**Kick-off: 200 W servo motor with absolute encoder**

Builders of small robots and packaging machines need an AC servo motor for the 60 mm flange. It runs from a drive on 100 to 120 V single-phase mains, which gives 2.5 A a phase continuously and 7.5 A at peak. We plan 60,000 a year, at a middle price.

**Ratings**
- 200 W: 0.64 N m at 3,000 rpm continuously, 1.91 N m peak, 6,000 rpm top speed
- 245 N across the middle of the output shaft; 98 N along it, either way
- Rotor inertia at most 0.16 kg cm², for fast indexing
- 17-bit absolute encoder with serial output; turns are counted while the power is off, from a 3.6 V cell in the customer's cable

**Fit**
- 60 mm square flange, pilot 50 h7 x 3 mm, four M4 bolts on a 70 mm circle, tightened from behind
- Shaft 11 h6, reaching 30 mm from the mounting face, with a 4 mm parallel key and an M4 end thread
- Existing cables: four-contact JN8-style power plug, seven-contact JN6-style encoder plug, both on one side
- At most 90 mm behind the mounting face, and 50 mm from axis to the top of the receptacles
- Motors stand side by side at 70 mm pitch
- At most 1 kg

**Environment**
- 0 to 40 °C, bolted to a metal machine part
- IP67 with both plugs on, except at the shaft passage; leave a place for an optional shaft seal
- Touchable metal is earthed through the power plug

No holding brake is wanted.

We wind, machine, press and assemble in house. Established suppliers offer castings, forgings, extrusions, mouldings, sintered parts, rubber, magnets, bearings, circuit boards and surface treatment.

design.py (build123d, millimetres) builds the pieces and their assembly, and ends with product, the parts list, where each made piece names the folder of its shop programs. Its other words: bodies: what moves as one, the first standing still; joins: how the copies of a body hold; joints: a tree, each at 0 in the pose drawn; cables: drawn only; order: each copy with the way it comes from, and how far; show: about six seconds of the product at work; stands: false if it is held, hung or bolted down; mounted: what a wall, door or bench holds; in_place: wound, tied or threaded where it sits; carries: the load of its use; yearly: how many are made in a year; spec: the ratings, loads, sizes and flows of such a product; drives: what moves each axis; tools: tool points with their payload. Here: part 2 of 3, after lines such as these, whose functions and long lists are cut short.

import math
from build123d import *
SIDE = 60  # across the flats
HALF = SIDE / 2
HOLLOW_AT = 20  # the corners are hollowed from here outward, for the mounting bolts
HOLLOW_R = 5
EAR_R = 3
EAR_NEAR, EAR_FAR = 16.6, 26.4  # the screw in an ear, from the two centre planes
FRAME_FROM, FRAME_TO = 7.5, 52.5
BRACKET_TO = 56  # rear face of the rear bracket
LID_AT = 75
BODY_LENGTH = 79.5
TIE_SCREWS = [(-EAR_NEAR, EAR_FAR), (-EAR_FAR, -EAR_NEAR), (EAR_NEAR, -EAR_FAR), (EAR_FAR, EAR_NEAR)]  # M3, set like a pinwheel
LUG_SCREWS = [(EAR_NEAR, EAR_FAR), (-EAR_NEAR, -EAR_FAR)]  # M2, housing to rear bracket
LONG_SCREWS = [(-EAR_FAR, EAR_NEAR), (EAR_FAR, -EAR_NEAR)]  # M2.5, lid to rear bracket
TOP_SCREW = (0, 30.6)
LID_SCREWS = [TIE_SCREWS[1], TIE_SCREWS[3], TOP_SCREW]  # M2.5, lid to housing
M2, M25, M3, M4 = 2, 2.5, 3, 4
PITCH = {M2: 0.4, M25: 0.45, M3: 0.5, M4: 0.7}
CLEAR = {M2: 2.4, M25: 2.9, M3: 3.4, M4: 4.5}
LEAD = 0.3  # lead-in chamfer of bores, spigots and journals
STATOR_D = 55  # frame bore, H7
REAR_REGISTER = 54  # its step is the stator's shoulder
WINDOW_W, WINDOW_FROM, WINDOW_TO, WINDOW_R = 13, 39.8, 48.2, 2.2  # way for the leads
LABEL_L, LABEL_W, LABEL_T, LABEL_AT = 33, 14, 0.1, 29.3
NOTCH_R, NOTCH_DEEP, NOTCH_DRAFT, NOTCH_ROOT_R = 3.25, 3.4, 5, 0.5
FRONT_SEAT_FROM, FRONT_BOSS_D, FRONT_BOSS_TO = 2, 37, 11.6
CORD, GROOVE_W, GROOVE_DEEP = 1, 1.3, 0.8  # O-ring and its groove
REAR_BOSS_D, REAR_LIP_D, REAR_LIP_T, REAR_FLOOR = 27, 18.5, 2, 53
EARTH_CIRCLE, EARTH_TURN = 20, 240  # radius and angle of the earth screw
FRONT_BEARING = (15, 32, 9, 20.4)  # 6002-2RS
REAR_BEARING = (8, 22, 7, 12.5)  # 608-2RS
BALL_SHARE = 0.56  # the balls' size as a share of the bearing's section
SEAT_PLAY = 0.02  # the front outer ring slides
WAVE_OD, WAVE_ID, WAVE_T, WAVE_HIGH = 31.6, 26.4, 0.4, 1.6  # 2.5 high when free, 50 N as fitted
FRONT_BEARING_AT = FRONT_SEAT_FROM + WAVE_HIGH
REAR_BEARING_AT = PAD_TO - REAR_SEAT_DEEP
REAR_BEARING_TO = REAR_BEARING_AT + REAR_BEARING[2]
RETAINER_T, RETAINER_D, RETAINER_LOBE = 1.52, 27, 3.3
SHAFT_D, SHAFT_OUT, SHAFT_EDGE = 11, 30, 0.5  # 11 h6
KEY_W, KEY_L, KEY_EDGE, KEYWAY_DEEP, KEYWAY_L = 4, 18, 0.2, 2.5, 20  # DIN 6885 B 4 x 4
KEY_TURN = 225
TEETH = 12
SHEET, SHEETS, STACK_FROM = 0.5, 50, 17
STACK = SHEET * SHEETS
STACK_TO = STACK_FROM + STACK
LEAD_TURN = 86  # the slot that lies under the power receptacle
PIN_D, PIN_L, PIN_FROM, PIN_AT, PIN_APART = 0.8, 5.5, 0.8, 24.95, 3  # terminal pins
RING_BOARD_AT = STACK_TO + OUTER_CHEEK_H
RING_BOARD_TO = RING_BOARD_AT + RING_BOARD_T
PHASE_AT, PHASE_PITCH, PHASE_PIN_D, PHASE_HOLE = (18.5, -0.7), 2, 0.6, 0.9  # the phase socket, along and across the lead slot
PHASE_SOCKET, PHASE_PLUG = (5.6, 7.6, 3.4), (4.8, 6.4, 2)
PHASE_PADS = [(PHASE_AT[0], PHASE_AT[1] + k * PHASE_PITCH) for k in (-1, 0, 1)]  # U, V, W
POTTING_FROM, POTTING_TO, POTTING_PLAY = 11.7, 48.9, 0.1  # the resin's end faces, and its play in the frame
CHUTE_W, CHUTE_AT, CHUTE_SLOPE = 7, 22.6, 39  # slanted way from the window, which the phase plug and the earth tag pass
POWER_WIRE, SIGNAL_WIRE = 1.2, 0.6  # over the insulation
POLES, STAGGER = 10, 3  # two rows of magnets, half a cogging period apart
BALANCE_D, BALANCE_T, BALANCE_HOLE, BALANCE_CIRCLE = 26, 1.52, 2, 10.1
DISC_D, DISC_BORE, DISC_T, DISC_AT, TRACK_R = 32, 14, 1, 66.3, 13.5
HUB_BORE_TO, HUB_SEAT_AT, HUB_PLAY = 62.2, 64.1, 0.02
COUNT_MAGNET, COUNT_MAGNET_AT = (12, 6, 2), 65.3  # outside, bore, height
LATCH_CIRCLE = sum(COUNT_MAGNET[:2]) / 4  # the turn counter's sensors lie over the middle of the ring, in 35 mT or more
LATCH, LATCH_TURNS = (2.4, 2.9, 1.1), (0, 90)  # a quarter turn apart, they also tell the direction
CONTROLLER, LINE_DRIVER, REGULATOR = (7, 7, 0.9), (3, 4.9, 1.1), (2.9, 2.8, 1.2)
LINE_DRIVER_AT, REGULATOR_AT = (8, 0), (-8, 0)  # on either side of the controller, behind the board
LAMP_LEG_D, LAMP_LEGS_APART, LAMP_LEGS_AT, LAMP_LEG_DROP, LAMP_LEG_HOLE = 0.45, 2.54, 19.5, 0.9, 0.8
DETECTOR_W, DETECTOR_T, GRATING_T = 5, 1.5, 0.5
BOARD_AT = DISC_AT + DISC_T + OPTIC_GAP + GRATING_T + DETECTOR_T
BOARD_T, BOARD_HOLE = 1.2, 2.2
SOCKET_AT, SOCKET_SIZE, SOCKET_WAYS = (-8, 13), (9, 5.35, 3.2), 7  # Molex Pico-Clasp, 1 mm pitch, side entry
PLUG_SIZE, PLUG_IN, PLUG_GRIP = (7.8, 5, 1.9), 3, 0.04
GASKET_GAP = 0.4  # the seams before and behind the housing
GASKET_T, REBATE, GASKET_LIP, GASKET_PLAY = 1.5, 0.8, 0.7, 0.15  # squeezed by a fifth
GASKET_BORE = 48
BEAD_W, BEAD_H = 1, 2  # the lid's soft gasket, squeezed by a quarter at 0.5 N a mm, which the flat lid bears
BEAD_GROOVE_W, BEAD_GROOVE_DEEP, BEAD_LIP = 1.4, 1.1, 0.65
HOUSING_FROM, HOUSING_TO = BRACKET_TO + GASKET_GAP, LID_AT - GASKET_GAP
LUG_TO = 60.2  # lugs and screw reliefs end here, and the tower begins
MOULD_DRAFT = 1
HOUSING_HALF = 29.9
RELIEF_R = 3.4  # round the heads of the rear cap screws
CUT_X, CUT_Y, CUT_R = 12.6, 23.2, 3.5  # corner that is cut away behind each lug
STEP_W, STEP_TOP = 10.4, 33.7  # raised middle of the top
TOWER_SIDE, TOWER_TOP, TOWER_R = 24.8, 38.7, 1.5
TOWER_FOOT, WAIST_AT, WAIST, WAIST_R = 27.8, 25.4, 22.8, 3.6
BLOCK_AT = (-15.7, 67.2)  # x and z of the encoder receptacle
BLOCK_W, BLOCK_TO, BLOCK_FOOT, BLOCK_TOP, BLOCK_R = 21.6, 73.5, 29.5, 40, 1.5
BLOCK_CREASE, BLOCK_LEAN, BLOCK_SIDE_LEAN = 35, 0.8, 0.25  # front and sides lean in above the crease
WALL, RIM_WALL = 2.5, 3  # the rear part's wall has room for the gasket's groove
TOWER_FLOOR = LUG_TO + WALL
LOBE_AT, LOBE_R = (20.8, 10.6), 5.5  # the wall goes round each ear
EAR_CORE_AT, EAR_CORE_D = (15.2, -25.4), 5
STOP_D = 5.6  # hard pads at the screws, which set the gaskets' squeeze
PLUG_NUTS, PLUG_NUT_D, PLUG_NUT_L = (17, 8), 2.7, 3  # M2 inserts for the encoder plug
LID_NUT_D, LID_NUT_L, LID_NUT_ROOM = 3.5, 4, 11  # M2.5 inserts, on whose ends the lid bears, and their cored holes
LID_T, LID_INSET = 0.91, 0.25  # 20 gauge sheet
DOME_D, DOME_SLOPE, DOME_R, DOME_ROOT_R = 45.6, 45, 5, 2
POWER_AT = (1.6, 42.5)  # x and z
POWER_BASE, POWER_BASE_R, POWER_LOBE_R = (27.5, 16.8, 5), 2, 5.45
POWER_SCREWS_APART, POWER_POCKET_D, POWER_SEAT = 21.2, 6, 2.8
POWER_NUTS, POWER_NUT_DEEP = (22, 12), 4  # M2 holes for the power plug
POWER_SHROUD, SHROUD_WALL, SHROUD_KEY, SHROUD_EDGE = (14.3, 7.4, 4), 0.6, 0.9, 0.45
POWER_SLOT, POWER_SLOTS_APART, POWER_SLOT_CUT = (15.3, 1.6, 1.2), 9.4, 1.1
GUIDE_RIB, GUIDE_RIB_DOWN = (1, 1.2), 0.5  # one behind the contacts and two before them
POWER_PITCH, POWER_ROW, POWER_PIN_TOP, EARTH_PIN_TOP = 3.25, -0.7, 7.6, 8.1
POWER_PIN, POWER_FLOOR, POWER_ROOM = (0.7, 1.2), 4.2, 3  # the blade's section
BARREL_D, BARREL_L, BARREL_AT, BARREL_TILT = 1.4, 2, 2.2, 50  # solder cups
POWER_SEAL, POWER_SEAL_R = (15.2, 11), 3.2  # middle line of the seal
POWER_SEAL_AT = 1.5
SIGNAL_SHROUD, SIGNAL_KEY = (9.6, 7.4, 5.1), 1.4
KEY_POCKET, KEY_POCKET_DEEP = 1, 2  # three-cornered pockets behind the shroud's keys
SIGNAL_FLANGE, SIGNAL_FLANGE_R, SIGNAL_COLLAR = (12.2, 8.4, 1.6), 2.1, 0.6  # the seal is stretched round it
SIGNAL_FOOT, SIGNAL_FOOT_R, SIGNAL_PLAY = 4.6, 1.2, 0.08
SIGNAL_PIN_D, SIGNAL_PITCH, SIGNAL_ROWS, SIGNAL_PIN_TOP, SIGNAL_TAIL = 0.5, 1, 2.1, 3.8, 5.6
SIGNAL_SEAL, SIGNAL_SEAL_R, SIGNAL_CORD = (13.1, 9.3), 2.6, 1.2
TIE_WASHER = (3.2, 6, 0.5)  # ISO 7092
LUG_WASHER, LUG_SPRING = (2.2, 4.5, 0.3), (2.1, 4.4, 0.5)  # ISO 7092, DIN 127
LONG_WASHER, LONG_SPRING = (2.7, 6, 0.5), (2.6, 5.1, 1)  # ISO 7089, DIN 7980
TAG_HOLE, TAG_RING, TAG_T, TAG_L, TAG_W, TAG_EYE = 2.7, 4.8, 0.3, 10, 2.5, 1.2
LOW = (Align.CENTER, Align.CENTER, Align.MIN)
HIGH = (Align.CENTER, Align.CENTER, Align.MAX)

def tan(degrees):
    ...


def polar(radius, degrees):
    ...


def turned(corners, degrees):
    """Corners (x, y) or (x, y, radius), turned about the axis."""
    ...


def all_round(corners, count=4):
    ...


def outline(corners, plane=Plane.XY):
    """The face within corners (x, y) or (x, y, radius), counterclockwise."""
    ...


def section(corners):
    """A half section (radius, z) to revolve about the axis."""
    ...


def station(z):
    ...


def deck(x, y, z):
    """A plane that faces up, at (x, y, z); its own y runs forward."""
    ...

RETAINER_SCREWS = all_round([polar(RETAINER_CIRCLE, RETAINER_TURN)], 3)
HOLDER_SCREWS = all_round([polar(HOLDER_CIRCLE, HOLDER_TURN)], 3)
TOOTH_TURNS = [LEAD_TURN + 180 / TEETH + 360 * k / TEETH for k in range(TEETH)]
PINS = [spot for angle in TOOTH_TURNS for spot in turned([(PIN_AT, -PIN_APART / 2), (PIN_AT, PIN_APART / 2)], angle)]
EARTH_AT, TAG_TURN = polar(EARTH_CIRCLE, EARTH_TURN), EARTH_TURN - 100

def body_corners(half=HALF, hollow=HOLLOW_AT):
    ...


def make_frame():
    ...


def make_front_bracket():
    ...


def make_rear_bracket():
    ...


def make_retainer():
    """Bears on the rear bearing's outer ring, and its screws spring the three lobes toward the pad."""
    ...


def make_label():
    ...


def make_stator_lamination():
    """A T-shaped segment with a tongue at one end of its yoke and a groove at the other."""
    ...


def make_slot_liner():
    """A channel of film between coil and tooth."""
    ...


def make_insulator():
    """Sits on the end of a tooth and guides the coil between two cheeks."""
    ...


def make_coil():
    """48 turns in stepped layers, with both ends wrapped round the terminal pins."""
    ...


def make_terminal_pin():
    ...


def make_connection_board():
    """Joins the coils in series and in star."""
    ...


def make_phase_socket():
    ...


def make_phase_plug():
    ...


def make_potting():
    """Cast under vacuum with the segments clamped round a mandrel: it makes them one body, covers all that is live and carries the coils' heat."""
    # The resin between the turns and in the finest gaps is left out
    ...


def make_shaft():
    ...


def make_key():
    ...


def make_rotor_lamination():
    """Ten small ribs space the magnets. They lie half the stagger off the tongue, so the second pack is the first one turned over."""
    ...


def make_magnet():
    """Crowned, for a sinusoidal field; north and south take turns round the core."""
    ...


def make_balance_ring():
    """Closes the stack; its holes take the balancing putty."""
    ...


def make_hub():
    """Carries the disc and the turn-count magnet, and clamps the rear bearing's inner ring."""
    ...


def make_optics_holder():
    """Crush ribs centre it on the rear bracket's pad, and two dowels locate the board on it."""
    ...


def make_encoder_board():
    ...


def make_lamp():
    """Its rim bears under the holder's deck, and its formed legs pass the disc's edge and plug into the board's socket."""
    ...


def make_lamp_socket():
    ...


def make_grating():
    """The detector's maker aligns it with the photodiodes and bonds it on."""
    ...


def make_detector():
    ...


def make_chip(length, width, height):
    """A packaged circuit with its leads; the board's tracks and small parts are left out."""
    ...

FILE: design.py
def make_board_socket():
    with BuildPart() as socket:
        Box(*SOCKET_SIZE, align=LOW)
        with Locations((0, SOCKET_SIZE[1] / 2, SOCKET_SIZE[2] / 2)):
            Box(PLUG_SIZE[0] - PLUG_GRIP, 2 * PLUG_IN, PLUG_SIZE[2], mode=Mode.SUBTRACT)
            with Locations((0, 0, PLUG_SIZE[2] / 2)):  # keyway
                Box(2, 2 * PLUG_IN, 0.5, mode=Mode.SUBTRACT)
    return socket.part


def make_harness_plug():
    with BuildPart() as plug:
        Box(*PLUG_SIZE, align=(Align.CENTER, Align.MIN, Align.CENTER))
        with Locations((0, 0, PLUG_SIZE[2] / 2)):  # key
            Box(1.8, PLUG_SIZE[1], 0.4, align=(Align.CENTER, Align.MIN, Align.CENTER))
    return plug.part


# ---------------------------------------------------------------- Encoder housing and lid

def shell_corners(top=STEP_TOP, inset=0.0):
    """The housing's outline behind the lugs, with the tower cut off at top."""
    half, hollow, step, tower, waist = HOUSING_HALF - inset, HOLLOW_AT - inset, STEP_W / 2 - inset, TOWER_SIDE - inset, WAIST - inset
    cut = [(half, hollow, EAR_R), (hollow + HOLLOW_R / 2, hollow, HOLLOW_R), (hollow + 0.3, CUT_Y - inset, 0.5), (CUT_X - inset, CUT_Y - inset, CUT_R), (CUT_X - inset, half, 0.5)]
    crown = [(step, half), (step, STEP_TOP - inset, 0.5)]
    if top > STEP_TOP:
        crown += [(-STEP_W / 2 - inset, STEP_TOP - inset), (-STEP_W / 2 - inset, top - inset, TOWER_R)]
    crown += [(-tower, top - inset, TOWER_R), (-tower, TOWER_FOOT, 0.5), (-waist, WAIST_AT, 2), (-waist, hollow, WAIST_R), (-half, hollow, EAR_R)]
    plain = [(half, hollow, EAR_R), (hollow, hollow, HOLLOW_R), (hollow, half, EAR_R)]
    return cut + crown + turned(cut, 180) + turned(plain, 270)


def room_corners():
    """The room in the front of the housing: it goes round the eight ears."""
    wall, (far, near), corner = HOUSING_HALF - WALL, LOBE_AT, 19
    return all_round([(wall, near, 1), (far, near, LOBE_R), (far, corner, 1), (corner, far, 1), (near, far, LOBE_R), (near, wall, 1)])


def mouth_corners():
    """The room behind it, which runs up into the tower and leaves a rim of one width for the lid's gasket."""
    wall, rim, (far, near), small, large = HOUSING_HALF - RIM_WALL, RIM_WALL, LOBE_AT, 0.8, 4.5
    ear = [(wall, near, small), (far, near, LOBE_R - 0.5), (far, CUT_Y - rim, large), (CUT_X - rim, CUT_Y - rim, LOBE_R), (CUT_X - rim, wall, small)]
    boss, right, left, roof, waist = LID_NUT_D / 2 + rim, -STEP_W / 2 - rim, rim - TOWER_SIDE, TOWER_TOP - rim, rim - WAIST
    under, slant = TOP_SCREW[1] - boss, STEP_TOP - rim * tan(22.5)
    tower = [(boss - 1, wall, 2), (boss - 3, under, large), (-boss, under, 2.5), (-boss, slant + right + boss, 1), (right, slant, 3), (right, roof, small), (left, roof, small),
             (left, TOWER_FOOT + 1, 2), (waist, WAIST_AT + 1, large), (waist, near, large + 0.5), (-wall, near, small)]
    return ear + tower + turned(ear, 180) + [(x, -y, r) for x, y, r in ear[::-1]]


def relief(x, y, radius):
    """The corner of an ear round the screw at (x, y), open to the outside."""
    sx, sy = math.copysign(1, x), math.copysign(1, y)
    x0, y0, x1, y1 = x - sx * radius, y - sy * radius, x + sx * 2 * radius, y + sy * 2 * radius
    return [(x0, y0, radius), (x1, y0), (x1, y1), (x0, y1)][::int(sx * sy)]


def block_plan(y, lean=0.0, inset=0.0):
    """The block of the encoder receptacle at height y, seen from above: it narrows toward the rear."""
    front, length = BLOCK_W / 2 - inset, BLOCK_TO - LUG_TO
    rear = front - length * tan(MOULD_DRAFT / 2)
    return outline([(-rear, -length, BLOCK_R), (rear, -length, BLOCK_R), (front, -lean, BLOCK_R), (-front, -lean, BLOCK_R)], deck(BLOCK_AT[0], y, LUG_TO))


def front_rebate(play=0.0):
    """The front gasket's seat: it runs inside all eight screws."""
    inset = GASKET_LIP + play
    half, near, far, hollow = HOUSING_HALF - inset, EAR_NEAR - RELIEF_R - inset, EAR_FAR - RELIEF_R - inset, HOLLOW_AT - inset
    return outline(all_round([(half, near, 0.5), (far, near, RELIEF_R + inset), (far, hollow, 0.5), (hollow, far, 0.5), (near, far, RELIEF_R + inset), (near, half, 0.5)]))


def bead_line(outward=0.0):
    """The middle line of the lid's gasket and its groove, or a line beside it."""
    return outline(mouth_corners()).outer_wire().offset_2d(BEAD_LIP + BEAD_GROOVE_W / 2 + outward)


def make_encoder_housing():
    block_x, block_z = BLOCK_AT
    with BuildPart() as housing:
        with BuildSketch(station(LUG_TO)):  # the front layer follows the frame, less four reliefs
            add(outline(body_corners(HOUSING_HALF)))
            for x, y in TIE_SCREWS:
                add(outline(relief(x, y, RELIEF_R)), mode=Mode.SUBTRACT)
        extrude(amount=HOUSING_FROM - LUG_TO, taper=MOULD_DRAFT)
        extrude(outline(shell_corners(), station(LUG_TO)), amount=HOUSING_TO - LUG_TO, taper=MOULD_DRAFT)
        left, right, top = -STEP_W / 2 - LID_INSET, -TOWER_SIDE + LID_INSET, TOWER_TOP - LID_INSET
        extrude(outline([(right, BLOCK_FOOT), (left, BLOCK_FOOT), (left, top, TOWER_R), (right, top, TOWER_R)], station(BLOCK_TO - BLOCK_R)),
                amount=HOUSING_TO - BLOCK_TO + BLOCK_R)  # the tower's rim, which the lid closes
        extrude(block_plan(BLOCK_FOOT), amount=BLOCK_CREASE - BLOCK_FOOT)
        loft([block_plan(BLOCK_CREASE), block_plan(BLOCK_TOP, BLOCK_LEAN, BLOCK_SIDE_LEAN)], ruled=True)
        for z, align, spots in ((HOUSING_FROM, HIGH, LUG_SCREWS + LONG_SCREWS), (HOUSING_TO, LOW, LONG_SCREWS + LID_SCREWS[:2])):
            with Locations(station(z)), Locations(*spots):
                Cylinder(STOP_D / 2, GASKET_GAP, align=align)
        extrude(outline(room_corners(), station(HOUSING_FROM)), amount=TOWER_FLOOR - HOUSING_FROM, taper=MOULD_DRAFT / 2, mode=Mode.SUBTRACT)
        extrude(outline(mouth_corners(), station(HOUSING_TO)), amount=TOWER_FLOOR - HOUSING_TO, taper=MOULD_DRAFT / 2, mode=Mode.SUBTRACT)
        extrude(Pos(0, 0, HOUSING_FROM) * front_rebate(), amount=REBATE, dir=(0, 0, 1), mode=Mode.SUBTRACT)
        extrude(Pos(0, 0, HOUSING_TO) * Face(bead_line(BEAD_GROOVE_W / 2), [bead_line(-BEAD_GROOVE_W / 2)]), amount=BEAD_GROOVE_DEEP, dir=(0, 0, -1), mode=Mode.SUBTRACT)
        with Locations(station(LUG_TO)):
            with Locations(*LUG_SCREWS, *LONG_SCREWS):
                Cone(CLEAR[M2] / 2 + 0.05, CLEAR[M2] / 2, LUG_TO - BRACKET_TO, align=HIGH, mode=Mode.SUBTRACT)
            with Locations(*LONG_SCREWS):
                Cone(CLEAR[M25] / 2, CLEAR[M25] / 2 - 0.05, LUG_TO - BRACKET_TO, align=HIGH, mode=Mode.SUBTRACT)
                Cone(CLEAR[M25] / 2 - 0.05, CLEAR[M25] / 2 + 0.1, LID_AT - LUG_TO, align=LOW, mode=Mode.SUBTRACT)
        with Locations(station(LID_AT)), Locations(*LID_SCREWS):
            Cylinder(LID_NUT_D / 2, LID_NUT_L, align=HIGH, mode=Mode.SUBTRACT)
            Cone(CLEAR[M25] / 2 - 0.15, CLEAR[M25] / 2, LID_NUT_ROOM, align=HIGH, mode=Mode.SUBTRACT)
        with Locations((*EAR_CORE_AT, HOUSING_TO)):  # the one ear without a screw is cored out
            Cone(EAR_CORE_D / 2 - 0.15, EAR_CORE_D / 2, HOUSING_TO - TOWER_FLOOR, align=HIGH, mode=Mode.SUBTRACT)
        top = deck(block_x, BLOCK_TOP, block_z)
        with BuildSketch(top):
            RectangleRounded(SIGNAL_FLANGE[0] + 2 * SIGNAL_PLAY, SIGNAL_FLANGE[1] + 2 * SIGNAL_PLAY, SIGNAL_FLANGE_R)
        extrude(amount=-SIGNAL_FLANGE[2], mode=Mode.SUBTRACT)
        with BuildSketch(top):
            RectangleRounded(SIGNAL_SHROUD[0] + 4 * SIGNAL_PLAY, SIGNAL_SHROUD[1] + 4 * SIGNAL_PLAY, SIGNAL_FOOT_R)
        extrude(amount=-SIGNAL_FOOT - 1, mode=Mode.SUBTRACT)
        with Locations(top), GridLocations(*PLUG_NUTS, 2, 2):
            Cylinder(PLUG_NUT_D / 2, PLUG_NUT_L, align=HIGH, mode=Mode.SUBTRACT)
    return housing.part


def make_front_gasket():
    with BuildPart() as gasket:
        with BuildSketch():
            add(front_rebate(GASKET_PLAY))
            Circle(GASKET_BORE / 2, mode=Mode.SUBTRACT)
        extrude(amount=GASKET_T)
    return gasket.part


def make_lid_gasket():
    """A moulded bead of 40 Shore A with round crowns, drawn free."""
    line = bead_line()
    with BuildPart() as gasket:
        with BuildSketch(Plane(line @ 0, x_dir=(0, 0, 1), z_dir=line % 0)):
            SlotOverall(BEAD_H, BEAD_W)
        sweep(path=line)
    return gasket.part


def dome_corners(outside):
    """The lid's inner or outer face as (radius, z), from beyond its edge to the middle."""
    rise, lift = BODY_LENGTH - LID_AT - LID_T, LID_T * outside
    foot = DOME_D / 2 - (LID_T - lift) * tan(DOME_SLOPE / 2)
    return [(SIDE, lift), (foot, lift, DOME_ROOT_R + LID_T - lift), (foot - rise / tan(DOME_SLOPE), rise + lift, DOME_R - LID_T + lift), (0, rise + lift)]


def make_lid():
    with BuildPart() as lid:
        revolve(section(dome_corners(False) + dome_corners(True)[::-1]), Axis.Z)
        extrude(outline(shell_corners(TOWER_TOP, LID_INSET)), amount=BODY_LENGTH - LID_AT, mode=Mode.INTERSECT)
        with Locations(*LONG_SCREWS, *LID_SCREWS):
            Cylinder(CLEAR[M25] / 2, LID_T, align=LOW, mode=Mode.SUBTRACT)
    return lid.part


# ---------------------------------------------------------------- Receptacles: z points up, y forward

def shroud_corners(length, width, key, edge=0.2):
    """Its two front corners are cut off further than the rear ones, so that the plug fits one way only."""
    x, y = length / 2, width / 2
    return [(-x, edge - y), (edge - x, -y), (x - edge, -y), (x, edge - y), (x, y - key), (x - key, y), (-x + key, y), (-x, y - key)]


POWER_PINS = [((k - 1.5) * POWER_PITCH, -POWER_ROW) for k in range(4)]  # earth, W, V, U
SIGNAL_PINS = [((k - 3) * SIGNAL_PITCH, SIGNAL_ROWS / 2 * (1 if k % 2 else -1)) for k in range(SOCKET_WAYS)]


def make_power_receptacle():
    length, width, height = POWER_BASE
    with BuildPart() as receptacle:
        with BuildSketch():
            RectangleRounded(length, width, POWER_BASE_R)
            SlotCenterToCenter(POWER_SCREWS_APART, 2 * POWER_LOBE_R)
        extrude(amount=height)
        chamfer(receptacle.faces().sort_by(Axis.Z)[-1].edges(), 0.2)
        extrude(outline(shroud_corners(*POWER_SHROUD[:2], SHROUD_KEY * 0.7, SHROUD_EDGE), station(height)), amount=POWER_SHROUD[2])
        extrude(outline(shroud_corners(POWER_SHROUD[0] - 2 * SHROUD_WALL, POWER_SHROUD[1] - 2 * SHROUD_WALL, SHROUD_KEY / 2), station(POWER_FLOOR)), amount=2 * height, mode=Mode.SUBTRACT)
        inside = POWER_SHROUD[1] / 2 - SHROUD_WALL
        with Locations(station(POWER_FLOOR)), Locations((0, -inside), (-POWER_PITCH, inside), (POWER_PITCH, inside)):
            Box(*GUIDE_RIB, height + POWER_SHROUD[2] - POWER_FLOOR - GUIDE_RIB_DOWN, align=LOW)
        with BuildSketch(station(height)):
            with PolarLocations(POWER_SLOTS_APART / 2, 2, 90), Locations(Rot(0, 0, -90)):
                add(outline(shroud_corners(*POWER_SLOT[:2], POWER_SLOT_CUT)))
        extrude(amount=-POWER_SLOT[2], mode=Mode.SUBTRACT)
        with Locations(station(height)):
            with GridLocations(*POWER_NUTS, 2, 2):
                Cylinder(M2 / 2, POWER_NUT_DEEP, align=HIGH, mode=Mode.SUBTRACT)
            with GridLocations(POWER_SCREWS_APART, 0, 2, 1):
                Cylinder(POWER_POCKET_D / 2, height - POWER_SEAT, align=HIGH, mode=Mode.SUBTRACT)
                Cylinder(CLEAR[M25] / 2, height, align=HIGH, mode=Mode.SUBTRACT)
        with BuildSketch():  # room for the solder cups
            with Locations((0, -POWER_SEAL_AT)):
                RectangleRounded(WINDOW_W, WINDOW_TO - WINDOW_FROM, WINDOW_R)
        extrude(amount=POWER_ROOM, mode=Mode.SUBTRACT)
        with BuildSketch():  # groove of the seal
            with Locations((0, -POWER_SEAL_AT)):
                RectangleRounded(POWER_SEAL[0] + GROOVE_W, POWER_SEAL[1] + GROOVE_W, POWER_SEAL_R + GROOVE_W / 2)
                RectangleRounded(POWER_SEAL[0] - GROOVE_W, POWER_SEAL[1] - GROOVE_W, POWER_SEAL_R - GROOVE_W / 2, mode=Mode.SUBTRACT)
        extrude(amount=GROOVE_DEEP, mode=Mode.SUBTRACT)
        with Locations(*POWER_PINS):
            Box(*POWER_PIN, height, align=LOW, mode=Mode.SUBTRACT)
    return receptacle.part


def blade(top):
    with BuildPart() as contact:
        with Locations(station(BARREL_AT)):
            Box(*POWER_PIN, top - BARREL_AT, align=LOW)
        chamfer(contact.faces().sort_by(Axis.Z)[-1].edges(), 0.25)
        with Locations(Pos(0, 0, BARREL_AT) * Rot(-BARREL_TILT, 0, 0)):
            Cylinder(BARREL_D / 2, BARREL_L, align=HIGH)
    return contact.part


def make_power_contact():
    return blade(POWER_PIN_TOP)


def make_earth_contact():
    """Longer than the others: it makes first and breaks last."""
    return blade(EARTH_PIN_TOP)


def oblong_ring(size, radius, cord):
    with BuildPart() as ring:
        with BuildSketch(mode=Mode.PRIVATE) as path:
            RectangleRounded(*size, radius)
        with BuildSketch(Plane.XZ):
            with Locations((size[0] / 2, 0)):
                Circle(cord / 2)
        sweep(path=path.wire())
    return ring.part


def make_power_seal():
    return oblong_ring(POWER_SEAL, POWER_SEAL_R, CORD)

def make_encoder_receptacle():
    length, width, height = SIGNAL_SHROUD
    with BuildPart() as receptacle:
        with BuildSketch():
            RectangleRounded(length, width, 0.4)
        extrude(amount=height)
        with BuildSketch():
            RectangleRounded(length, width, SIGNAL_FOOT_R)
        extrude(amount=-SIGNAL_FOOT)
        with BuildSketch(station(SIGNAL_COLLAR)):
            RectangleRounded(*SIGNAL_FLANGE[:2], SIGNAL_FLANGE_R)
        extrude(amount=-SIGNAL_FLANGE[2] - SIGNAL_COLLAR)
        extrude(outline(shroud_corners(length - 2 * SHROUD_WALL, width - 2 * SHROUD_WALL, SIGNAL_KEY)), amount=height, mode=Mode.SUBTRACT)
        x, y = (length - SHROUD_WALL) / 2 - 0.1, (width - SHROUD_WALL) / 2 - 0.1
        for side in (-1, 1):
            extrude(outline([(side * x, y), (side * (x - KEY_POCKET), y), (side * x, y - KEY_POCKET)][::side], station(height)), amount=-KEY_POCKET_DEEP, mode=Mode.SUBTRACT)
        with Locations(*SIGNAL_PINS):
            Cylinder(SIGNAL_PIN_D / 2, SIGNAL_FOOT, align=HIGH, mode=Mode.SUBTRACT)
    return receptacle.part


def make_signal_contact():
    with BuildPart() as contact:
        with Locations(station(-SIGNAL_TAIL)):
            Cylinder(SIGNAL_PIN_D / 2, SIGNAL_TAIL + SIGNAL_PIN_TOP, align=LOW)
        chamfer(contact.faces().sort_by(Axis.Z)[-1].edges(), 0.15)
    return contact.part


def make_plug_seal():
    return oblong_ring(SIGNAL_SEAL, SIGNAL_SEAL_R, SIGNAL_CORD)


# ---------------------------------------------------------------- Standard parts

def make_cap_screw(d, length):
    """ISO 4762, M3."""
    head, key = 5.5, 2.5
    with BuildPart() as screw:
        revolve(section([(0, -length), (d / 2 - 0.35, -length), (d / 2, 0.35 - length), (d / 2, 0), (head / 2, 0), (head / 2, d - 0.3), (head / 2 - 0.25, d), (0, d)]), Axis.Z)
        with BuildSketch(station(d)):
            RegularPolygon(key / 2, 6, major_radius=False)
        extrude(amount=-0.55 * d, mode=Mode.SUBTRACT)
    return screw.part


def make_pan_screw(d, length):
    """ISO 7045, M2 or M2.5, with a cross recess."""
    head, high, tip = 2 * d, {M2: 1.6, M25: 2.1}[d], 0.12 * d
    with BuildPart() as screw:
        revolve(section([(0, -length), (d / 2 - tip, -length), (d / 2, tip - length), (d / 2, 0), (head / 2, 0), (head / 2, high, 0.55 * high), (0, high)]), Axis.Z)
        for way in (Plane.XZ, Plane.YZ):
            extrude(outline([(-0.2 * d, 0.3 * high), (0.2 * d, 0.3 * high), (0.6 * d, high), (-0.6 * d, high)], way), amount=0.12 * d, both=True, mode=Mode.SUBTRACT)
        with Locations(station(high)):
            Cone(0.12 * d, 0.34 * d, 0.7 * high, align=HIGH, mode=Mode.SUBTRACT)
    return screw.part


def make_ring(bore, outside, height):
    """A washer, a ring magnet or a glass disc."""
    with BuildPart() as ring:
        Cylinder(outside / 2, height, align=LOW)
        Cylinder(bore / 2, height, align=LOW, mode=Mode.SUBTRACT)
    return ring.part


def make_spring_washer(bore, outside, height):
    with BuildPart() as washer:
        add(make_ring(bore, outside, height))
        with Locations(Location((outside / 2, 0, height / 2), (30, 0, 0))):
            Box(outside / 2 + 1, 0.2, 4 * height, mode=Mode.SUBTRACT)
    return washer.part


def make_insert(thread, outside, length):
    with BuildPart() as insert:
        revolve(section([(thread / 2, -length), (outside / 2, -length), (outside / 2, 0), (thread / 2 + 0.1, 0), (thread / 2, -0.1)]), Axis.Z)
    return insert.part


def ball_track(bore, outside, width, play=0.0):
    return Plane.XZ * Pos((bore + outside) / 4, width / 2) * Face(Wire.make_circle(BALL_SHARE * (outside - bore) / 4 + play))


def make_inner_ring(bore, outside, width, land):
    with BuildPart() as ring:
        revolve(section([(bore / 2, 0, 0.3), (land / 2, 0), (land / 2, width), (bore / 2, width, 0.3)]), Axis.Z)
        revolve(ball_track(bore, outside, width, SEAT_PLAY), Axis.Z, mode=Mode.SUBTRACT)
    return ring.part


def make_outer_ring(bore, outside, width, land):
    """With its row of balls and both seals."""
    lip, rim, sunk = land / 2 + 0.3, outside / 2 - (land - bore) * 0.4, 0.3
    with BuildPart() as ring:
        revolve(section([(lip, sunk), (rim, sunk), (rim, 0), (outside / 2, 0, 0.3), (outside / 2, width, 0.3), (rim, width), (rim, width - sunk), (lip, width - sunk)]), Axis.Z)
        revolve(ball_track(bore, outside, width), Axis.Z)
    return ring.part


def make_wave_washer():
    wave = (WAVE_HIGH - WAVE_T) / 2
    rims = [Edge.make_spline([(*polar(d / 2, a), wave + polar(wave, 3 * a)[0]) for a in range(0, 360, 10)], periodic=True) for d in (WAVE_ID, WAVE_OD)]
    with BuildPart() as washer:
        extrude(Face.make_surface_from_curves(*rims), amount=WAVE_T, dir=(0, 0, 1))
    return washer.part


def make_o_ring(register):
    """As stretched into its groove, before the frame squeezes it."""
    with BuildPart() as ring:
        Torus(register / 2 - GROOVE_DEEP + CORD / 2, CORD / 2)
    return ring.part


def make_earth_tag():
    with BuildPart() as tag:
        with BuildSketch():
            Circle(TAG_RING / 2)
            with Locations((TAG_L / 2, 0)):
                SlotOverall(TAG_L, TAG_W)
            Circle(TAG_HOLE / 2, mode=Mode.SUBTRACT)
            with Locations((TAG_L - TAG_W / 2, 0)):
                Circle(TAG_EYE / 2, mode=Mode.SUBTRACT)
        extrude(amount=TAG_T)
    return tag.part


# ---------------------------------------------------------------- Assembly

MOTOR = Plane((0, 0, HALF), x_dir=(-1, 0, 0), z_dir=(0, 1, 0)).location
FLIP = Rot(180, 0, 0)
POWER = MOTOR * deck(POWER_AT[0], HALF, POWER_AT[1]).location
SIGNAL = MOTOR * deck(BLOCK_AT[0], BLOCK_TOP, BLOCK_AT[1]).location
ROTOR = MOTOR * Rot(0, 0, KEY_TURN)
SEGMENTS = [MOTOR * Rot(0, 0, angle) for angle in TOOTH_TURNS]
PHASE = MOTOR * Rot(0, 0, LEAD_TURN) * Pos(*PHASE_AT, RING_BOARD_TO)
STACK_MIDDLE = STACK_FROM + STACK / 2
PACKS = [ROTOR * Pos(0, 0, STACK_FROM), ROTOR * Pos(0, 0, STACK_TO) * FLIP]  # the two halves of the rotor's core
MAGNET_TURNS = [[STAGGER * (row - 0.5) + 360 * k / POLES for k in range(POLES)] for row in (0, 1)]
PLUG_AT = (SOCKET_AT[0], SOCKET_AT[1] + SOCKET_SIZE[1] / 2 - PLUG_IN, BOARD_AT + BOARD_T + SOCKET_SIZE[2] / 2)


def at(z, spot=(0, 0)):
    return MOTOR * Pos(*spot, z)


if __name__ == "__main__":
    stator_lamination, rotor_lamination, magnet = make_stator_lamination(), make_rotor_lamination(), make_magnet()
    insulator, slot_liner, coil, terminal_pin, balance_ring = make_insulator(), make_slot_liner(), make_coil(), make_terminal_pin(), make_balance_ring()
    tie_screw, power_contact, signal_contact = make_cap_screw(M3, 10), make_power_contact(), make_signal_contact()
    assembly = Compound(children=[
        MOTOR * make_frame(),  # Frame-1
        MOTOR * make_front_bracket(),  # Front bracket-1
        MOTOR * make_rear_bracket(),  # Rear bracket-1
        at(FRAME_FROM + GROOVE_W / 2) * make_o_ring(STATOR_D),  # Front O-ring-1
        at(FRAME_TO - GROOVE_W / 2) * make_o_ring(REAR_REGISTER),  # Rear O-ring-1
        *[at(NOTCH_DEEP, spot) * FLIP * tie_screw for spot in TIE_SCREWS],  # Bracket screw
        *[at(BRACKET_TO + TIE_WASHER[2], spot) * tie_screw for spot in TIE_SCREWS],  # Bracket screw
        *[at(BRACKET_TO, spot) * make_ring(*TIE_WASHER) for spot in TIE_SCREWS],  # Bracket washer
        MOTOR * Plane((-HALF, 0, LABEL_AT), x_dir=(0, 0, 1), z_dir=(-1, 0, 0)).location * make_label(),  # Label-1
        *[segment * Pos(0, 0, STACK_FROM + k * SHEET) * stator_lamination for segment in SEGMENTS for k in range(SHEETS)],  # Stator lamination
        *[segment * end * insulator for segment in SEGMENTS for end in (Pos(0, 0, STACK_FROM) * FLIP, Pos(0, 0, STACK_TO))],  # Insulator
        *[segment * Pos(0, 0, STACK_MIDDLE) * side * slot_liner for segment in SEGMENTS for side in (FLIP, Location())],  # Slot liner
        *[segment * Pos(0, 0, STACK_MIDDLE) * coil for segment in SEGMENTS],  # Coil
        *[at(STACK_TO + PIN_FROM, spot) * terminal_pin for spot in PINS],  # Terminal pin
        at(RING_BOARD_AT) * make_connection_board(),  # Connection board-1
        PHASE * make_phase_socket(),  # Phase socket-1
        PHASE * Pos(0, 0, PHASE_SOCKET[2]) * make_phase_plug(),  # Phase plug-1
        MOTOR * make_potting(),  # Potting-1
        ROTOR * make_shaft(),  # Shaft-1
        ROTOR * Pos(SHAFT_D / 2 - KEYWAY_DEEP, 0, -SHAFT_OUT) * make_key(),  # Key-1
        *[pack * Pos(0, 0, k * SHEET) * rotor_lamination for pack in PACKS for k in range(SHEETS // 2)],  # Rotor lamination
        *[ROTOR * Pos(0, 0, STACK_FROM + (row + 0.5) * STACK / 2) * Rot(0, 0, angle) * magnet for row in (0, 1) for angle in MAGNET_TURNS[row]],  # Magnet
        *[ROTOR * Pos(0, 0, z) * balance_ring for z in (STACK_FROM - BALANCE_T, STACK_TO)],  # Balance ring
        at(FRONT_BEARING_AT) * make_inner_ring(*FRONT_BEARING),  # Front bearing inner ring-1
        at(FRONT_BEARING_AT) * make_outer_ring(*FRONT_BEARING),  # Front bearing outer ring-1
        at(FRONT_SEAT_FROM) * make_wave_washer(),  # Wave washer-1
        at(REAR_BEARING_AT) * make_inner_ring(*REAR_BEARING),  # Rear bearing inner ring-1
        at(REAR_BEARING_AT) * make_outer_ring(*REAR_BEARING),  # Rear bearing outer ring-1
        at(REAR_BEARING_TO) * make_retainer(),  # Bearing retainer-1
        *[at(REAR_BEARING_TO + RETAINER_T, spot) * make_pan_screw(M25, 5) for spot in RETAINER_SCREWS],  # Retainer screw
        at(REAR_FLOOR - TAG_T, EARTH_AT) * Rot(0, 0, TAG_TURN) * make_earth_tag(),  # Earth tag-1
        at(REAR_FLOOR - TAG_T, EARTH_AT) * FLIP * make_pan_screw(M25, 4),  # Earth screw-1
        POWER * make_power_receptacle(),  # Power receptacle-1
        POWER * Pos(*POWER_PINS[0]) * make_earth_contact(),  # Earth contact-1
        *[POWER * Pos(*spot) * power_contact for spot in POWER_PINS[:0:-1]],  # Power contact
        POWER * Pos(0, -POWER_SEAL_AT, GROOVE_DEEP / 2) * make_power_seal(),  # Power seal-1
        *[POWER * Pos(side * POWER_SCREWS_APART / 2, 0, POWER_SEAT) * make_pan_screw(M25, 6) for side in (-1, 1)],  # Receptacle screw
        MOTOR * make_optics_holder(),  # Optics holder-1
        at(0, (TRACK_R, 0)) * make_lamp(),  # Lamp-1
        at(BOARD_AT, (LAMP_LEGS_AT, 0)) * make_lamp_socket(),  # Lamp socket-1
        at(BOARD_AT - DETECTOR_T, (TRACK_R, 0)) * make_grating(),  # Grating-1
        MOTOR * make_hub(),  # Encoder hub-1
        at(DISC_AT) * make_ring(DISC_BORE, DISC_D, DISC_T),  # Code disc-1
        at(COUNT_MAGNET_AT) * make_ring(COUNT_MAGNET[1], COUNT_MAGNET[0], COUNT_MAGNET[2]),  # Turn-count magnet-1
        at(HUB_SEAT_AT) * make_cap_screw(M3, 8),  # Hub screw-1
        at(BOARD_AT) * make_encoder_board(),  # Encoder board-1
        at(BOARD_AT, (TRACK_R, 0)) * make_detector(),  # Detector-1
        at(BOARD_AT + BOARD_T) * make_chip(*CONTROLLER),  # Controller-1
        at(BOARD_AT + BOARD_T, LINE_DRIVER_AT) * make_chip(*LINE_DRIVER),  # Line driver-1
        at(BOARD_AT + BOARD_T, REGULATOR_AT) * make_chip(*REGULATOR),  # Regulator-1
        *[at(BOARD_AT) * Rot(0, 0, angle) * Pos(LATCH_CIRCLE, 0) * FLIP * make_chip(*LATCH) for angle in LATCH_TURNS],  # Turn latch
        at(BOARD_AT + BOARD_T, SOCKET_AT) * make_board_socket(),  # Board socket-1
        MOTOR * Pos(*PLUG_AT) * make_harness_plug(),  # Harness plug-1
        *[at(BOARD_AT + BOARD_T, spot) * make_pan_screw(M2, 16) for spot in HOLDER_SCREWS],  # Board screw
        at((BRACKET_TO + HOUSING_FROM + REBATE - GASKET_T) / 2) * make_front_gasket(),  # Front gasket-1
        MOTOR * make_encoder_housing(),  # Encoder housing-1
        *[SIGNAL * spot * make_insert(M2, PLUG_NUT_D, PLUG_NUT_L) for spot in GridLocations(*PLUG_NUTS, 2, 2).local_locations],  # Plug insert
        *[at(LID_AT, spot) * make_insert(M25, LID_NUT_D, LID_NUT_L) for spot in LID_SCREWS],  # Lid insert
        SIGNAL * make_encoder_receptacle(),  # Encoder receptacle-1
        *[SIGNAL * Pos(*spot) * signal_contact for spot in SIGNAL_PINS],  # Signal contact
        SIGNAL * Pos(0, 0, SIGNAL_CORD / 3) * make_plug_seal(),  # Plug seal-1
        *[at(LUG_TO, spot) * make_ring(*LUG_WASHER) for spot in LUG_SCREWS],  # Lug washer
        *[at(LUG_TO + LUG_WASHER[2], spot) * make_spring_washer(*LUG_SPRING) for spot in LUG_SCREWS],  # Lug spring washer
        *[at(LUG_TO + LUG_WASHER[2] + LUG_SPRING[2], spot) * make_pan_screw(M2, 10) for spot in LUG_SCREWS],  # Lug screw
        at((HOUSING_TO - BEAD_GROOVE_DEEP + LID_AT) / 2) * make_lid_gasket(),  # Lid gasket-1
        at(LID_AT) * make_lid(),  # Lid-1
        *[at(LID_AT + LID_T, spot) * make_pan_screw(M25, 6) for spot in LID_SCREWS],  # Lid screw
        *[at(LID_AT + LID_T, spot) * make_ring(*LONG_WASHER) for spot in LONG_SCREWS],  # Lid washer
        *[at(LID_AT + LID_T + LONG_WASHER[2], spot) * make_spring_washer(*LONG_SPRING) for spot in LONG_SCREWS],  # Lid spring washer
        *[at(LID_AT + LID_T + LONG_WASHER[2] + LONG_SPRING[2], spot) * make_pan_screw(M25, 25) for spot in LONG_SCREWS],  # Long screw
    ])


def copies(name, count, first=1):
    return [f"{name}-{k}" for k in range(first, first + count)]


def spot(x, y, z):
    """A point about the motor's axis, in the product's frame."""
    return [-x, z, y + HALF]


def way(x, y, z):
    return [-x, z, y]


REARWARD, FORWARD, UP = way(0, 0, 1), way(0, 0, -1), way(0, 1, 0)


def put(names, coming=None, travel=0):
    return {"put": names if isinstance(names, list) else [names], **({"from": coming, "travel": travel} if coming else {})}


def tapped(size, start, end):
    return {"male": False, "d": size, "pitch": PITCH[size], "from": list(start), "to": list(end)}


def made(folder, material, finish, **more):
    return {"folder": folder, "material": material, "finish": finish, **more}


def bought(name, material, finish, grams, **more):
    return {"bought": name, "material": material, "finish": finish, "grams": grams, **more}


def with_washers(screw, washers, travel):
    """A screw goes in as one with its captive washers."""
    return {"group": screw.lower(), "steps": [put(screw), *[put(washer, FORWARD, travel) for washer in washers]]}, put(f"@{screw.lower()}", REARWARD, travel)


def locked(screws, into):
    return [[screw, into, "glue"] for screw in screws]


def segment_sheets(k):
    return copies("Stator lamination", SHEETS, k * SHEETS + 1)


def segment_steps(k):
    """Stack and bake, line the slots, cap both ends, press in the pins and wind."""
    sheets, across = segment_sheets(k), polar(1, TOOTH_TURNS[k] + 90)
    return [put(sheets[0]), *[put(sheet, REARWARD, 2) for sheet in sheets[1:]],
            put(f"Slot liner-{2 * k + 1}", way(-across[0], -across[1], 0), 8), put(f"Slot liner-{2 * k + 2}", way(*across, 0), 8),
            put(f"Insulator-{2 * k + 1}", FORWARD, 5), put(f"Insulator-{2 * k + 2}", REARWARD, 5),
            put(copies("Terminal pin", 2, 2 * k + 1), REARWARD, 6), {"put": [f"Coil-{k + 1}"], "in_place": "wound"}]


def segment_joins(k):
    sheets, coil = segment_sheets(k), f"Coil-{k + 1}"
    joins = [[a, b, "glue"] for a, b in zip(sheets, sheets[1:])]  # the strip comes coated with baking varnish
    joins += [[sheet, "Frame-1", "glue"] for sheet in (sheets[0], sheets[-1])]  # a shrink fit on every sheet, with heat-conducting resin in the joint
    for n, sheet in ((2 * k + 1, sheets[0]), (2 * k + 2, sheets[-1])):  # the potting resin bonds core, insulators, liners and coil
        joins += [["Potting-1", sheet, "glue"], [f"Insulator-{n}", sheet, "glue"], [f"Slot liner-{n}", coil, "glue"], [coil, f"Insulator-{n}", "glue"],
                  [f"Terminal pin-{n}", f"Insulator-{2 * k + 2}", "press"], [f"Terminal pin-{n}", coil, "solder"], [f"Terminal pin-{n}", "Connection board-1", "solder"]]
    return joins


def pack_steps(k):
    """Stack to height on a keyed mandrel and bake, then press the pack on as one."""
    first, *others = PACK_SHEETS[k]
    return {"group": f"pack {k + 1}", "steps": [put(first), *[put(sheet, FORWARD if k else REARWARD, 2) for sheet in others]]}, put(f"@pack {k + 1}", REARWARD, 46)


def power_lead(k, colour):
    """From contact k (earth, W, V, U) through the frame's window and down the chute: a phase to the plug, earth round the trough behind the potting to its tag."""
    tilt, level = polar(1, BARREL_TILT), RING_BOARD_TO + PHASE_SOCKET[2] - PHASE_PLUG[2] / 2
    cup = (POWER_AT[0] + POWER_PINS[k][0], HALF + BARREL_AT - BARREL_L * tilt[0], POWER_AT[1] + POWER_ROW + BARREL_L * tilt[1])
    lane = PHASE_PADS[3 - k][1] if k else CHUTE_W / 2 - POWER_WIRE / 2 - 0.2
    points = [spot(*turned([(radius, lane)], LEAD_TURN)[0], POTTING_TO - (radius - CHUTE_AT) * tan(CHUTE_SLOPE) + POWER_WIRE) for radius in (STATOR_D / 2, CHUTE_AT + POWER_WIRE)]
    if k:
        points.append(spot(*turned([(PHASE_AT[0] + PHASE_SOCKET[0] / 2, lane)], LEAD_TURN)[0], level))
    else:
        eye = polar(TAG_L - TAG_W / 2, TAG_TURN)
        points += [spot(*turned([(CHUTE_AT - LEAD, CHUTE_W / 2)], LEAD_TURN)[0], level)]
        points += [spot(*polar(EARTH_CIRCLE, angle), level) for angle in range(LEAD_TURN + 30, EARTH_TURN - 40, 25)]
        points += [spot(EARTH_AT[0] + eye[0], EARTH_AT[1] + eye[1], REAR_FLOOR - TAG_T - POWER_WIRE / 2)]
    return {"d": POWER_WIRE, "finish": colour, "through": [["frame", spot(*cup), way(0, -tilt[0], tilt[1])], *[["frame", point] for point in points]]}


def signal_lead(k, colour):
    """From way k of the board's plug up the tower to its contact."""
    x, row = SIGNAL_PINS[k]
    return {"d": SIGNAL_WIRE, "finish": colour, "through": [
        ["frame", spot(PLUG_AT[0] + x, PLUG_AT[1] + PLUG_SIZE[1], PLUG_AT[2]), UP],
        ["frame", spot(BLOCK_AT[0] + x, BLOCK_TOP - SIGNAL_TAIL, BLOCK_AT[1] - row), UP]]}


ROTOR_SHEETS, MAGNETS = copies("Rotor lamination", SHEETS), copies("Magnet", 2 * POLES)
POWER_UNIT = "servo power receptacle JN8 style, 4 contacts, 250 V 5 A, IP67, with its seal"
SIGNAL_UNIT = "servo encoder receptacle JN6 style, 7 contacts, 30 V 1 A, IP67, with its seal"
SENSOR_UNIT = "photodiode array with amplifiers and its bonded, aligned grating, optical QFN 5 x 5, 3.3 V 10 mA, 125 C, 0.15 off its track at most"
PACK_SHEETS = [ROTOR_SHEETS[:SHEETS // 2], ROTOR_SHEETS[SHEETS // 2:]]
POWER_PARTS = ["Power receptacle-1", "Earth contact-1", *copies("Power contact", 3), "Power seal-1"]
SIGNAL_PARTS = ["Encoder receptacle-1", *copies("Signal contact", SOCKET_WAYS), "Plug seal-1"]

product = {
    "name": "AC servo motor, 200 W, 60 mm flange, absolute encoder",
    "yearly": 60000,
    "pieces": {
        "Frame": made("frame", "aluminium 6063-T6", "anodised aluminium"),  # anodised in the bar, then sawn and bored: its bare ends carry the earth
        "Front bracket": made("front_bracket", "aluminium A380", "aluminium"),
        "Rear bracket": made("rear_bracket", "aluminium A380", "aluminium"),
        "Shaft": made("shaft", "steel C45", "bright steel"),
        "Stator lamination": made("stator_lamination", "electrical steel M400-50A", "grey steel"),
        "Insulator": made("insulator", "PBT-GF30 V0", "#e8e2d0 plastic"),
        "Slot liner": made("slot_liner", "PET", "white plastic"),
        "Coil": bought("enamelled copper winding wire 0.56, grade 2, class 180, 48 turns, 2.5 A", "copper", "copper", 7.6),
        "Connection board": made("connection_board", "FR4", "green"),
        "Potting": bought("heat-conducting epoxy casting resin, class F, V0, 20 kV a mm", "epoxy", "#2b2622 plastic", 24),
        "Phase socket": bought("low keyed board socket, mated from above, 3 ways, 2 mm pitch, 250 V 5 A, 125 C", "PPS-GF40", "#f0ead8 plastic", 0.2),
        "Phase plug": bought("flat keyed crimp plug, 3 ways, 2 mm pitch, 250 V 5 A, 125 C", "PPS-GF40", "white plastic", 0.15),
        "Rotor lamination": made("rotor_lamination", "electrical steel M400-50A", "grey steel"),
        "Balance ring": made("balance_ring", "brass C260", "brass"),
        "Bearing retainer": made("bearing_retainer", "steel DC01", "zinc steel"),
        "Optics holder": made("optics_holder", "PPS-GF40", "#3a3632 plastic"),
        "Encoder hub": made("encoder_hub", "aluminium 6061-T6", "aluminium"),
        "Encoder board": made("encoder_board", "FR4", "green"),
        "Encoder housing": made("encoder_housing", "PBT-GF30 V0", "#1c1c1f plastic"),
        "Front gasket": made("front_gasket", "rubber NBR", "black rubber"),
        "Lid gasket": made("lid_gasket", "silicone", "black rubber"),
        "Lid": made("lid", "steel DC01", "black paint"),  # masked under the washers of the long screws, which earth it
        "Label": made("label", "PET", "#e9e9e9 plastic"),
        "Magnet": bought("sintered neodymium arc magnet N48SH, crowned, 7 x 2.5 x 12.3, nickel-plated", "neodymium", "nickel", 1.35),
        "Key": bought("square-ended parallel key DIN6885 B 4 x 4 x 18, steel C45", "steel C45", "steel", 2.2),
        "Front bearing inner ring": {"bought": "BEARING 6002", "finish": "blackened steel"},
        "Front bearing outer ring": {"bought": "BEARING 6002"},  # both bearings are 2RS; balls and seals are drawn with the outer ring
        "Rear bearing inner ring": {"bought": "BEARING 608"},
        "Rear bearing outer ring": {"bought": "BEARING 608"},
        "Wave washer": bought("wave spring washer for a 32 bearing seat, 31.6 x 26.4 x 0.4, three waves, 2.5 high when free, 50 N at 1.6", "spring steel", "bright steel", 0.744, flexible=True),
        "Front O-ring": bought("O-ring 53 x 1, NBR 70", "rubber NBR", "black rubber", 0.16),
        "Rear O-ring": bought("O-ring 52 x 1, NBR 70", "rubber NBR", "black rubber", 0.16),
        "Terminal pin": bought("barbed press-in terminal pin 0.8 x 5.5, tinned brass, 5 A", "brass", "tinned", 0.02),
        "Earth tag": bought("shakeproof solder tag M2.5, straight", "brass, tinned", "tinned", 0.076),  # its teeth lock the earth screw, and are left out
        "Power receptacle": bought(POWER_UNIT, "PBT-GF30 V0", "#1c1c1f plastic", 3),
        "Power contact": bought(POWER_UNIT, "brass", "gold", 0.06),
        "Earth contact": bought(POWER_UNIT, "brass", "gold", 0.07),
        "Power seal": bought(POWER_UNIT, "rubber NBR", "black rubber", 0.05),
        "Encoder receptacle": bought(SIGNAL_UNIT, "PBT-GF30 V0", "#1c1c1f plastic", 0.8),
        "Signal contact": bought(SIGNAL_UNIT, "brass", "gold", 0.015),
        "Plug seal": bought(SIGNAL_UNIT, "rubber NBR", "black rubber", 0.06),
        "Lamp": bought("infrared LED 850 nm, TO-46 with collimating lens, 1.5 V 20 mA, 125 C", "steel", "gold", 0.3),
        "Lamp socket": bought("turned-pin socket strip, 2 ways, 2.54 pitch, gilt contacts, 1 A, 125 C", "PPS-GF40", "black plastic", 0.1),
        "Grating": bought(SENSOR_UNIT, "glass", "clear", 0.03),
        "Code disc": bought("encoder code disc, chrome on glass, 32 x 14 x 1, 17 bit absolute", "glass", "clear", 1.6),
        "Turn-count magnet": bought("ring magnet 12 x 6 x 2, magnetised across, neodymium", "neodymium", "nickel", 1.3),
        "Detector": bought(SENSOR_UNIT, "epoxy", "black plastic", 0.08),
        "Controller": bought("low-power microcontroller with 12-bit converters, QFN 7 x 7, 3.3 V 30 mA, 125 C", "epoxy", "black plastic", 0.1),
        "Line driver": bought("RS-485 transceiver, MSOP-8, 3.3 V 30 mA, 125 C", "epoxy", "black plastic", 0.03),
        "Regulator": bought("voltage regulator 5 V to 3.3 V, 150 mA, SOT-23-5, 125 C", "epoxy", "black plastic", 0.02),
        "Turn latch": bought("micropower magnetoresistive latch, SOT-23, switches at 5 mT at most, 1 kHz, 3 V 2 uA, 125 C", "epoxy", "black plastic", 0.01),
        "Board socket": bought("board socket Molex Pico-Clasp 202396-0707, 7 ways, 1 A, 105 C", "PA6", "#f0ead8 plastic", 0.15),
        "Harness plug": bought("keyed crimp plug Molex Pico-Clasp 501330-0700, 7 ways, 1 A, 105 C", "PBT-GF30", "white plastic", 0.1),
        "Plug insert": bought("knurled heat-set insert M2 x 3, 2.7 outside", "brass", "brass", 0.07, threads=[tapped(M2, (0, 0, 0), (0, 0, -PLUG_NUT_L))]),
        "Lid insert": {"bought": "INSERT M2.5x4"},
        "Bracket screw": {"bought": "ISO4762 M3x10", "finish": "blackened steel"},
        "Hub screw": {"bought": "ISO4762 M3x8", "finish": "stainless steel"},
        "Retainer screw": {"bought": "ISO7045 M2.5x5"},
        "Earth screw": {"bought": "ISO7045 M2.5x4"},
        "Receptacle screw": {"bought": "ISO7045 M2.5x6", "finish": "nickel"},
        "Board screw": {"bought": "ISO7045 M2x16"},
        "Lug screw": {"bought": "ISO7045 M2x10", "finish": "blackened steel"},
        "Lid screw": {"bought": "ISO7045 M2.5x6", "finish": "blackened steel"},
        "Long screw": {"bought": "ISO7045 M2.5x25", "finish": "blackened steel"},
        "Bracket washer": bought("captive plain washer ISO 7092 M3", "steel", "zinc steel", 0.08),
        "Lug washer": bought("captive plain washer ISO 7092 M2", "steel", "blackened steel", 0.03),
        "Lug spring washer": bought("captive spring lock washer M2, DIN 127 B", "spring steel", "blackened steel", 0.04),
        "Lid washer": {"bought": "ISO7089 M2.5", "finish": "zinc steel"},
        "Lid spring washer": bought("captive spring lock washer M2.5, DIN 7980", "spring steel", "blackened steel", 0.1),
    },
    "bodies": {
        "frame": ["Frame-1"],
        "rotor": ["Shaft-1", "Key-1", *ROTOR_SHEETS, *MAGNETS, *copies("Balance ring", 2), "Front bearing inner ring-1", "Rear bearing inner ring-1",
                  "Encoder hub-1", "Code disc-1", "Turn-count magnet-1", "Hub screw-1"],
    },
    "joints": [{"name": "shaft", "type": "hinge", "on": "frame", "moves": "rotor", "at": spot(0, 0, 0), "axis": FORWARD}],
    # With the magnets at 100 C, 48 turns a tooth give 0.68 N m at the rated 2.5 A and 1.96 at the peak of 7.5 A; iron and bearings take 0.03 of that.
    # The line voltage peaks at 141 V at 6000 rpm, and at 154 V when cold: on low mains the drive weakens the field above 5000 rpm.
    "drives": [{"joint": "shaft", "by": ["Coil-1", "Magnet-1"], "rated": 0.64, "peak": 1.91, "speed": 36000, "brake": False}],
    "tools": [{"on": "Shaft-1", "at": spot(0, 0, -SHAFT_OUT / 2), "payload_kg": 25}],  # the rating is 245 N across the middle of the shaft
    "joins": [
        *[join for k in range(TEETH) for join in segment_joins(k)],
        *[[piece, "Shaft-1", "press"] for piece in (*ROTOR_SHEETS, *copies("Balance ring", 2), "Front bearing inner ring-1", "Rear bearing inner ring-1", "Key-1")],
        ["Potting-1", "Connection board-1", "glue"], *[["Potting-1", coil, "glue"] for coil in copies("Coil", TEETH)], ["Phase socket-1", "Connection board-1", "solder"],
        *[[a, b, "glue"] for sheets in PACK_SHEETS for a, b in zip(sheets, sheets[1:])],  # baking varnish, as in the stator
        *[[ring, sheets[0], "glue"] for ring, sheets in zip(copies("Balance ring", 2), PACK_SHEETS)],
        # Each magnet is bonded to all the sheets under it
        *[[magnet, PACK_SHEETS[k // POLES][SHEETS // 4], "glue"] for k, magnet in enumerate(MAGNETS)],
        # Medium thread lock, which a key or driver still undoes
        *locked(copies("Bracket screw", 8), "Frame-1"), *locked(copies("Retainer screw", 3) + copies("Board screw", 3), "Rear bracket-1"), *locked(["Hub screw-1"], "Shaft-1"),
        # Thread sealant, since these two holes go through the frame's wall outside the seal
        *locked(copies("Receptacle screw", 2), "Frame-1"),
        ["Code disc-1", "Encoder hub-1", "glue"], ["Turn-count magnet-1", "Encoder hub-1", "glue"],
        ["Lamp-1", "Optics holder-1", "glue"], ["Lamp socket-1", "Encoder board-1", "solder"],
        ["Detector-1", "Encoder board-1", "solder"], ["Board socket-1", "Encoder board-1", "solder"],
        *[[chip, "Encoder board-1", "solder"] for chip in ("Controller-1", "Line driver-1", "Regulator-1", *copies("Turn latch", 2))],
        # Friction locks that are pulled by hand
        ["Harness plug-1", "Board socket-1", "press"], ["Phase plug-1", "Phase socket-1", "press"], ["Lamp-1", "Lamp socket-1", "press"],
        *[[insert, "Encoder housing-1", "press"] for insert in copies("Plug insert", 4) + copies("Lid insert", 3)],  # set in hot, and held by their knurls
        ["Encoder receptacle-1", "Encoder housing-1", "glue"],  # sealed into its pocket
        ["Label-1", "Frame-1", "glue"],
    ],
